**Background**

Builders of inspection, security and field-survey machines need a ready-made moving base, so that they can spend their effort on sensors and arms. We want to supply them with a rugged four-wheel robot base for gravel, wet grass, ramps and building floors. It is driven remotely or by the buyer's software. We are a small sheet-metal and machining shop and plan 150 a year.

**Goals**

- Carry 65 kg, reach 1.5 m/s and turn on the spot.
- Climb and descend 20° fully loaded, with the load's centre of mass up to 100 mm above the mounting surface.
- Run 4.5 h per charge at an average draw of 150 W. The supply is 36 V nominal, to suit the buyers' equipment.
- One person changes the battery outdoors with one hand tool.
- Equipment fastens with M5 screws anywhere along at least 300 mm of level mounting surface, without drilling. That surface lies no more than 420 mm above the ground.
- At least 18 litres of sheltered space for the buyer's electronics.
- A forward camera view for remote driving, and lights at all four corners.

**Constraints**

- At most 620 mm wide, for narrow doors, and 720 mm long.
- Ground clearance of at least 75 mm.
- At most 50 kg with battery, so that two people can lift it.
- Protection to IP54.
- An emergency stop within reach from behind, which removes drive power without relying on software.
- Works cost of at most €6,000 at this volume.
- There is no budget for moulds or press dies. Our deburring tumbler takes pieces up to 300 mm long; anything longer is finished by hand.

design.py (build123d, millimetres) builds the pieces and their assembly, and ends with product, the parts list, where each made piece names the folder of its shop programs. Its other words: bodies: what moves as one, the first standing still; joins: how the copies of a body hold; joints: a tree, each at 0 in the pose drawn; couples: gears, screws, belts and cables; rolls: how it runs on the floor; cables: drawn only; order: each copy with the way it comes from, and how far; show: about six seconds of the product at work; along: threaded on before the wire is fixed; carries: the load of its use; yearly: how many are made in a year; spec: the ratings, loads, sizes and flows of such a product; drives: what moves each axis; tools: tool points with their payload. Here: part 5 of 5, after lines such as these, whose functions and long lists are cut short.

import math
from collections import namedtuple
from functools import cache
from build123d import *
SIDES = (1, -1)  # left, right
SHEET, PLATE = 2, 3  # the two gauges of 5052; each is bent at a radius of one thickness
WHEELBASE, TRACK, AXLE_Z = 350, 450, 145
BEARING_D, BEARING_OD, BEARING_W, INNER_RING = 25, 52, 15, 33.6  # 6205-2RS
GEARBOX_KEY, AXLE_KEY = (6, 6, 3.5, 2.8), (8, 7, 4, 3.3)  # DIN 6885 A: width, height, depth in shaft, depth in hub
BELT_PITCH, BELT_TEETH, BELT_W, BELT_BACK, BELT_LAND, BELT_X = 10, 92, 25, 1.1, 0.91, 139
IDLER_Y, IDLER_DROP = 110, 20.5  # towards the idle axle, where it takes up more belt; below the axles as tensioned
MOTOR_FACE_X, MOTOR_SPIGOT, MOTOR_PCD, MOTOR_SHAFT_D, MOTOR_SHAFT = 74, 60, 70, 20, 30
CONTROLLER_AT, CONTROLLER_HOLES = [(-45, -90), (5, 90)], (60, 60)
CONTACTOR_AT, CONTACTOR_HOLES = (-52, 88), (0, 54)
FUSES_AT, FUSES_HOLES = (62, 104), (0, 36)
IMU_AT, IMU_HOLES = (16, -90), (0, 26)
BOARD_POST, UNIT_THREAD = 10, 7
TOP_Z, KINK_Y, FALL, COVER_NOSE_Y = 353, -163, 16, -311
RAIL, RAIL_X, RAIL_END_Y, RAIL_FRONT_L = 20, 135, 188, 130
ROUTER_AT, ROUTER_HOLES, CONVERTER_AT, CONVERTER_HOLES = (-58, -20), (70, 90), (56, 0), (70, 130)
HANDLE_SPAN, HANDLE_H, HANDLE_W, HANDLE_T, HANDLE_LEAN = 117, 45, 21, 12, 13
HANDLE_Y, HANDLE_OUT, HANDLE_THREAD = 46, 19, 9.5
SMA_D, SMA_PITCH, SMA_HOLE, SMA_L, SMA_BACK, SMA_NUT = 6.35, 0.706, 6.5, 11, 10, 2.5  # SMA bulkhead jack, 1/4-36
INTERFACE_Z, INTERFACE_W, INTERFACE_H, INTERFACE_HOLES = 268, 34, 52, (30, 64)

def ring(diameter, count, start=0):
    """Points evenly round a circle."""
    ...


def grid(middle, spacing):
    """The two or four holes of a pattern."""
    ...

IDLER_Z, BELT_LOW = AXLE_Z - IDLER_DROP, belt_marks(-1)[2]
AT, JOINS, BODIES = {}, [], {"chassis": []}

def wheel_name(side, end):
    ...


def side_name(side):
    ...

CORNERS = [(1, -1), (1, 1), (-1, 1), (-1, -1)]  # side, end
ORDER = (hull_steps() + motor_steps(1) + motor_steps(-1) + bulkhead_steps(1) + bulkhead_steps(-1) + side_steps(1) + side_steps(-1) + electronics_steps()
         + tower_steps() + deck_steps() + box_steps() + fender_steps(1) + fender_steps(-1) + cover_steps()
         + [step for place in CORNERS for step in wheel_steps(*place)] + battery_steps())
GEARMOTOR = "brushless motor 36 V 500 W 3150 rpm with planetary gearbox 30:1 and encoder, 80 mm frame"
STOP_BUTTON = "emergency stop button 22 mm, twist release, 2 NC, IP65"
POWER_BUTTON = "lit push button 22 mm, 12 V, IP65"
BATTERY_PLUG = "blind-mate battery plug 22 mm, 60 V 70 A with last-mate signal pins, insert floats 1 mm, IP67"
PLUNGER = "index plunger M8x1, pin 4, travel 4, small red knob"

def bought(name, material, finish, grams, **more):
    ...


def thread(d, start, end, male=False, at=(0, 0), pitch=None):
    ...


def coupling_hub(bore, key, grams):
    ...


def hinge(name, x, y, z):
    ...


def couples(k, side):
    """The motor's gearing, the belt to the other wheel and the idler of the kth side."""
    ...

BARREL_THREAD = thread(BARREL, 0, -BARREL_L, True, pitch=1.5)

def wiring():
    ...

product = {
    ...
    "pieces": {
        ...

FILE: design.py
        "Axle coupling": coupling_hub(BEARING_D, AXLE_KEY, 205),
        "Gearbox": bought(GEARMOTOR, "steel", "bright steel", 1350, threads=[thread(6, MOTOR_FACE_X, MOTOR_FACE_X - 14, at=p) for p in ring(MOTOR_PCD, 4, 45)]),
        "Gearbox output": bought(GEARMOTOR, "steel", "bright steel", 750),
        "Motor": bought(GEARMOTOR, "steel", "black paint", 1350),
        "Motor rotor": bought(GEARMOTOR, "steel", "bright steel", 480),
        "Encoder": bought(GEARMOTOR, "ABS", "black plastic", 45),
        "Motor controller": bought("brushless motor controller 36 V, 20 A, 30 A peak, CAN, Hall and encoder inputs, separate 12 V logic supply, stop input that brakes", "aluminium", "aluminium", 110, threads=[thread(4, 0, UNIT_THREAD, at=p) for p in grid((0, 0), CONTROLLER_HOLES)]),
        "Contactor": bought("sealed DC contactor 60 V 100 A, coil 12 V 3 W", "PA6", "black plastic", 150, threads=[thread(4, 0, UNIT_THREAD, at=p) for p in grid((0, 0), CONTACTOR_HOLES)]),
        "Fuse block": bought("fuse block 58 V with 100 A minus bar and blade fuses 60 A, 10 A and 5 A", "PA6", "black plastic", 45, threads=[thread(4, 0, UNIT_THREAD, at=p) for p in grid((0, 0), FUSES_HOLES)]),
        "Inertial unit": bought("inertial measurement unit, USB, 5 V 0.2 W", "ABS", "black plastic", 15, threads=[thread(4, 0, UNIT_THREAD, at=p) for p in grid((0, 0), IMU_HOLES)]),
        "Computer": bought("single-board computer with heat sink, four cores, CAN, 5 V 8 W", "FR4", "green plastic", 75),
        "USB plug": bought("USB plug, USB-A, moulded on its cable, 2 A", "PVC", "black plastic", 7),
        "Network plug": bought("RJ45 plug with boot, moulded on its cable", "PC", "#2f5fd0 plastic", 5),
        "Camera": bought("stereo depth camera, USB, 5 V 2 W", "aluminium", "#3d3d40 plastic", 75),
        "Router": bought("LTE and Wi-Fi router with two SMA antenna jacks, 9 to 50 V, 7 W", "aluminium", "dark grey paint", 290, threads=[thread(4, 0, UNIT_THREAD, at=p) for p in grid((0, 0), ROUTER_HOLES)]),
        "Antenna": bought("LTE and Wi-Fi blade antenna with knuckle, SMA plug, IP67", "TPE", "black plastic", 20, threads=[thread(SMA_D, SMA_NUT + 1.5, SMA_L - SHEET, pitch=SMA_PITCH)]),
        "Antenna jack": bought("SMA bulkhead jack with O-ring, on an RG316 lead, IP67", "brass", "gold", 4, threads=[thread(SMA_D, 0, SMA_L, True, pitch=SMA_PITCH)]),
        "Antenna nut": bought("SMA panel nut 1/4-36", "brass", "gold", 0.5, threads=[thread(SMA_D, 0, SMA_NUT, pitch=SMA_PITCH)]),
        "Hole plug": bought("hole plug 8 mm, flat head 11, panel 0.8 to 2.5", "pa66", "black plastic", 0.33),
        "Power converter": bought("DC converter with enable input, 36 V to 24 V, 12 V and 5 V, 300 W", "aluminium", "aluminium", 420, threads=[thread(4, 0, UNIT_THREAD, at=p) for p in grid((0, 0), CONVERTER_HOLES)]),
        "Stop switch": bought(STOP_BUTTON, "PA6", "black plastic", 35, threads=[BARREL_THREAD]),
        "Stop mushroom": bought(STOP_BUTTON, "PA6", "#e0301e plastic", 12),
        "Power switch": bought(POWER_BUTTON, "PA6", "black plastic", 25, threads=[BARREL_THREAD]),
        "Power lens": bought(POWER_BUTTON, "PC", "#c8141e plastic", 2),
        "Battery switch": bought("selector switch 22 mm, two positions, 48 V 2 A, IP65", "PA6", "black plastic", 30, threads=[BARREL_THREAD]),
        "Charge socket": bought("charging socket 22 mm with cap, 60 V 10 A, IP67", "PA6", "#2f5fd0 plastic", 22, threads=[BARREL_THREAD]),
        "USB port": bought("USB panel socket 22 mm with cap, IP67", "PA6", "black plastic", 20, threads=[BARREL_THREAD]),
        "Battery socket": bought("blind-mate battery socket 22 mm, 60 V 70 A with signal pins, IP67", "PA6", "black plastic", 25, threads=[BARREL_THREAD]),
        "Battery plug": bought(BATTERY_PLUG, "PA6", "black plastic", 24, threads=[BARREL_THREAD]),
        "Battery plug collar": bought(BATTERY_PLUG, "rubber", "black rubber", 0.2),
        "Battery vent": bought("self-adhesive membrane vent 12 mm on a polyester ring, IP67", "PET", "black plastic", 0.1),
        "Interface panel": bought("panel connector block for power 10 A, Ethernet and lights, IP67", "PA6", "black plastic", 45, threads=[thread(3, 0, -4, at=p) for p in grid((0, 0), INTERFACE_HOLES)]),
        "Cell": bought("lithium-ion cell 21700, 3.6 V 5 Ah", "steel", "#3f9a6b plastic", 69),
        "Protection board": bought("battery protection board (BMS) 10S 36 V 60 A with on-off input, soft start, balancer, 80 A fuse and thermistor", "FR4", "green plastic", 60),
        "Safety pin body": bought(PLUNGER, "steel", "blackened steel", 7, threads=[thread(8, 0, -15, True, pitch=1)]),
        "Safety pin": bought(PLUNGER, "steel", "#c8141e plastic", 5),
        "Front light strip": bought("addressable RGB LED strip, 12 LEDs, 5 V 1.5 W, sealed", "FR4", "white plastic", 3),
        "Rear light strip": bought("addressable RGB LED strip, 6 LEDs, 5 V 0.8 W, sealed", "FR4", "white plastic", 2),
        "Handle": bought("bow handle, 117 between M6 brass bushes, glass-filled polyamide", "PA6-GF30", "#2a2a2c plastic", 60, threads=[thread(6, 0, HANDLE_THREAD, at=p) for p in grid((0, 0), (HANDLE_SPAN, 0))]),
    },
    "bodies": BODIES,
    # Seam sealer fills the corner reliefs and the cable ports, and the lids of tower and battery lie on non-setting sealant; none of it is drawn
    # Every screw and set screw but the battery's lock screw takes medium threadlocker.
    "joins": JOINS,
    "joints": ([hinge(wheel_name(side, end), side * TRACK / 2, end * WHEELBASE / 2, AXLE_Z) for side, end in CORNERS]
               + [hinge(f"{side_name(s)} rotor", 0, -s * WHEELBASE / 2, AXLE_Z) for s in SIDES] + [hinge(f"{side_name(s)} idler", s * BELT_X, s * IDLER_Y, IDLER_Z) for s in SIDES]),
    "couples": couples(1, 1) + couples(2, -1),
    "drives": [{"joint": wheel_name(s, -s), "by": [f"Motor-{k}", f"Motor rotor-{k}"], "rated": 34.5, "peak": 60, "speed": 630} for k, s in enumerate(SIDES, 1)],
    "rolls": {"along": [0, -1, 0], "wheels": [[wheel_name(*place), f"Tyre-{k}"] for k, place in enumerate(CORNERS, 1)]},
    "tools": [{"on": "Cover-1", "at": [0, 0, TOP_Z + RAIL], "payload_kg": 65}],
    "carries": [{"on": ["Level rail-1", "Level rail-2"], "newtons": 640}],
    # Rails:
    #   36 V, 57 A peak: 40 cells (10S4P) > protection board > battery plug > 60 A fuse > contactor > both motor controllers; 6 mm2 cores, 4 mm2 after the contactor
    #   36 V, 10 A fuse: interface panel > power converter in the box > router (12 V) and the user's loads
    #   42 V, 5 A fuse: charge socket > battery; the same fuse feeds the safety board, through the board's 2 A fuse
    #   12 V, 1 A, made on the safety board: contactor coil, the logic of both motor controllers, the power button's lamp and the board's own 3.3 V; 0.55 A in all
    #   5 V, 5 A, made on the safety board: computer with camera, inertial unit and USB port; 2.95 A in all
    #   5 V, 1.5 A fuse, made apart on the safety board: the four light strips; 0.92 A in all
    # The battery's black core ends on the fuse block's minus bar, and each controller and each two-core grey lead returns to that bar by itself. The hull carries no current.
    # Each motor has its own controller (30 A peak): orange cable for phases and Hall sensors, grey one for the encoder.
    # The purple lead takes CAN, the 12 V logic supply and the stop line from the safety board to both controllers; the board talks to the computer by its serial lead.
    # The stop button (yellow, four cores) acts twice without software: one contact breaks the contactor's coil, the other the stop line, on which the controllers brake by shorting their motors.
    # There is no holding brake: on a slope the stopped robot creeps against the shorted motors.
    # The board charges the controllers through 94 ohm (thin red lead) before it closes the contactor, and reads that side: if it stays live with the coil off, the board refuses to start.
    # The battery switch (grey) works the protection board's on-off input through the plug's signal pins: at OFF, or as the battery is drawn, plug, box and charge socket are dead.
    # The power button (grey) is an input that starts and stops both 5 V rails and, by a core of the white and then the grey lead, the power converter.
    # The board drives front and rear lights as two channels: white lead to the interface panel, four cores to each fender's socket, three to each strip. There is no fan: the hull is the heat sink.
    # Each antenna reaches the router by two coaxial leads, which meet at a jack in the box's wall.
    # The board's nine keyed sockets all differ in series or pin count, so no two leads can be swapped.
    # Each multi-core lead is drawn as one cable that ends at one of its terminals; the plugs are left out but for the computer's and the fenders'
    "cables": wiring(),
    "order": ORDER,
    "show": [{"light": True, "seconds": 0.5}, {"move": {"roll": 1000}, "seconds": 2.5}, {"move": {"roll": -300}, "seconds": 2}, {"move": {"roll": 0}, "seconds": 1}],
    "spec": {"size": [646, 550, None], "grams": 43200, "volts": 36, "ip": 54, "run_hours": 4.5},
}
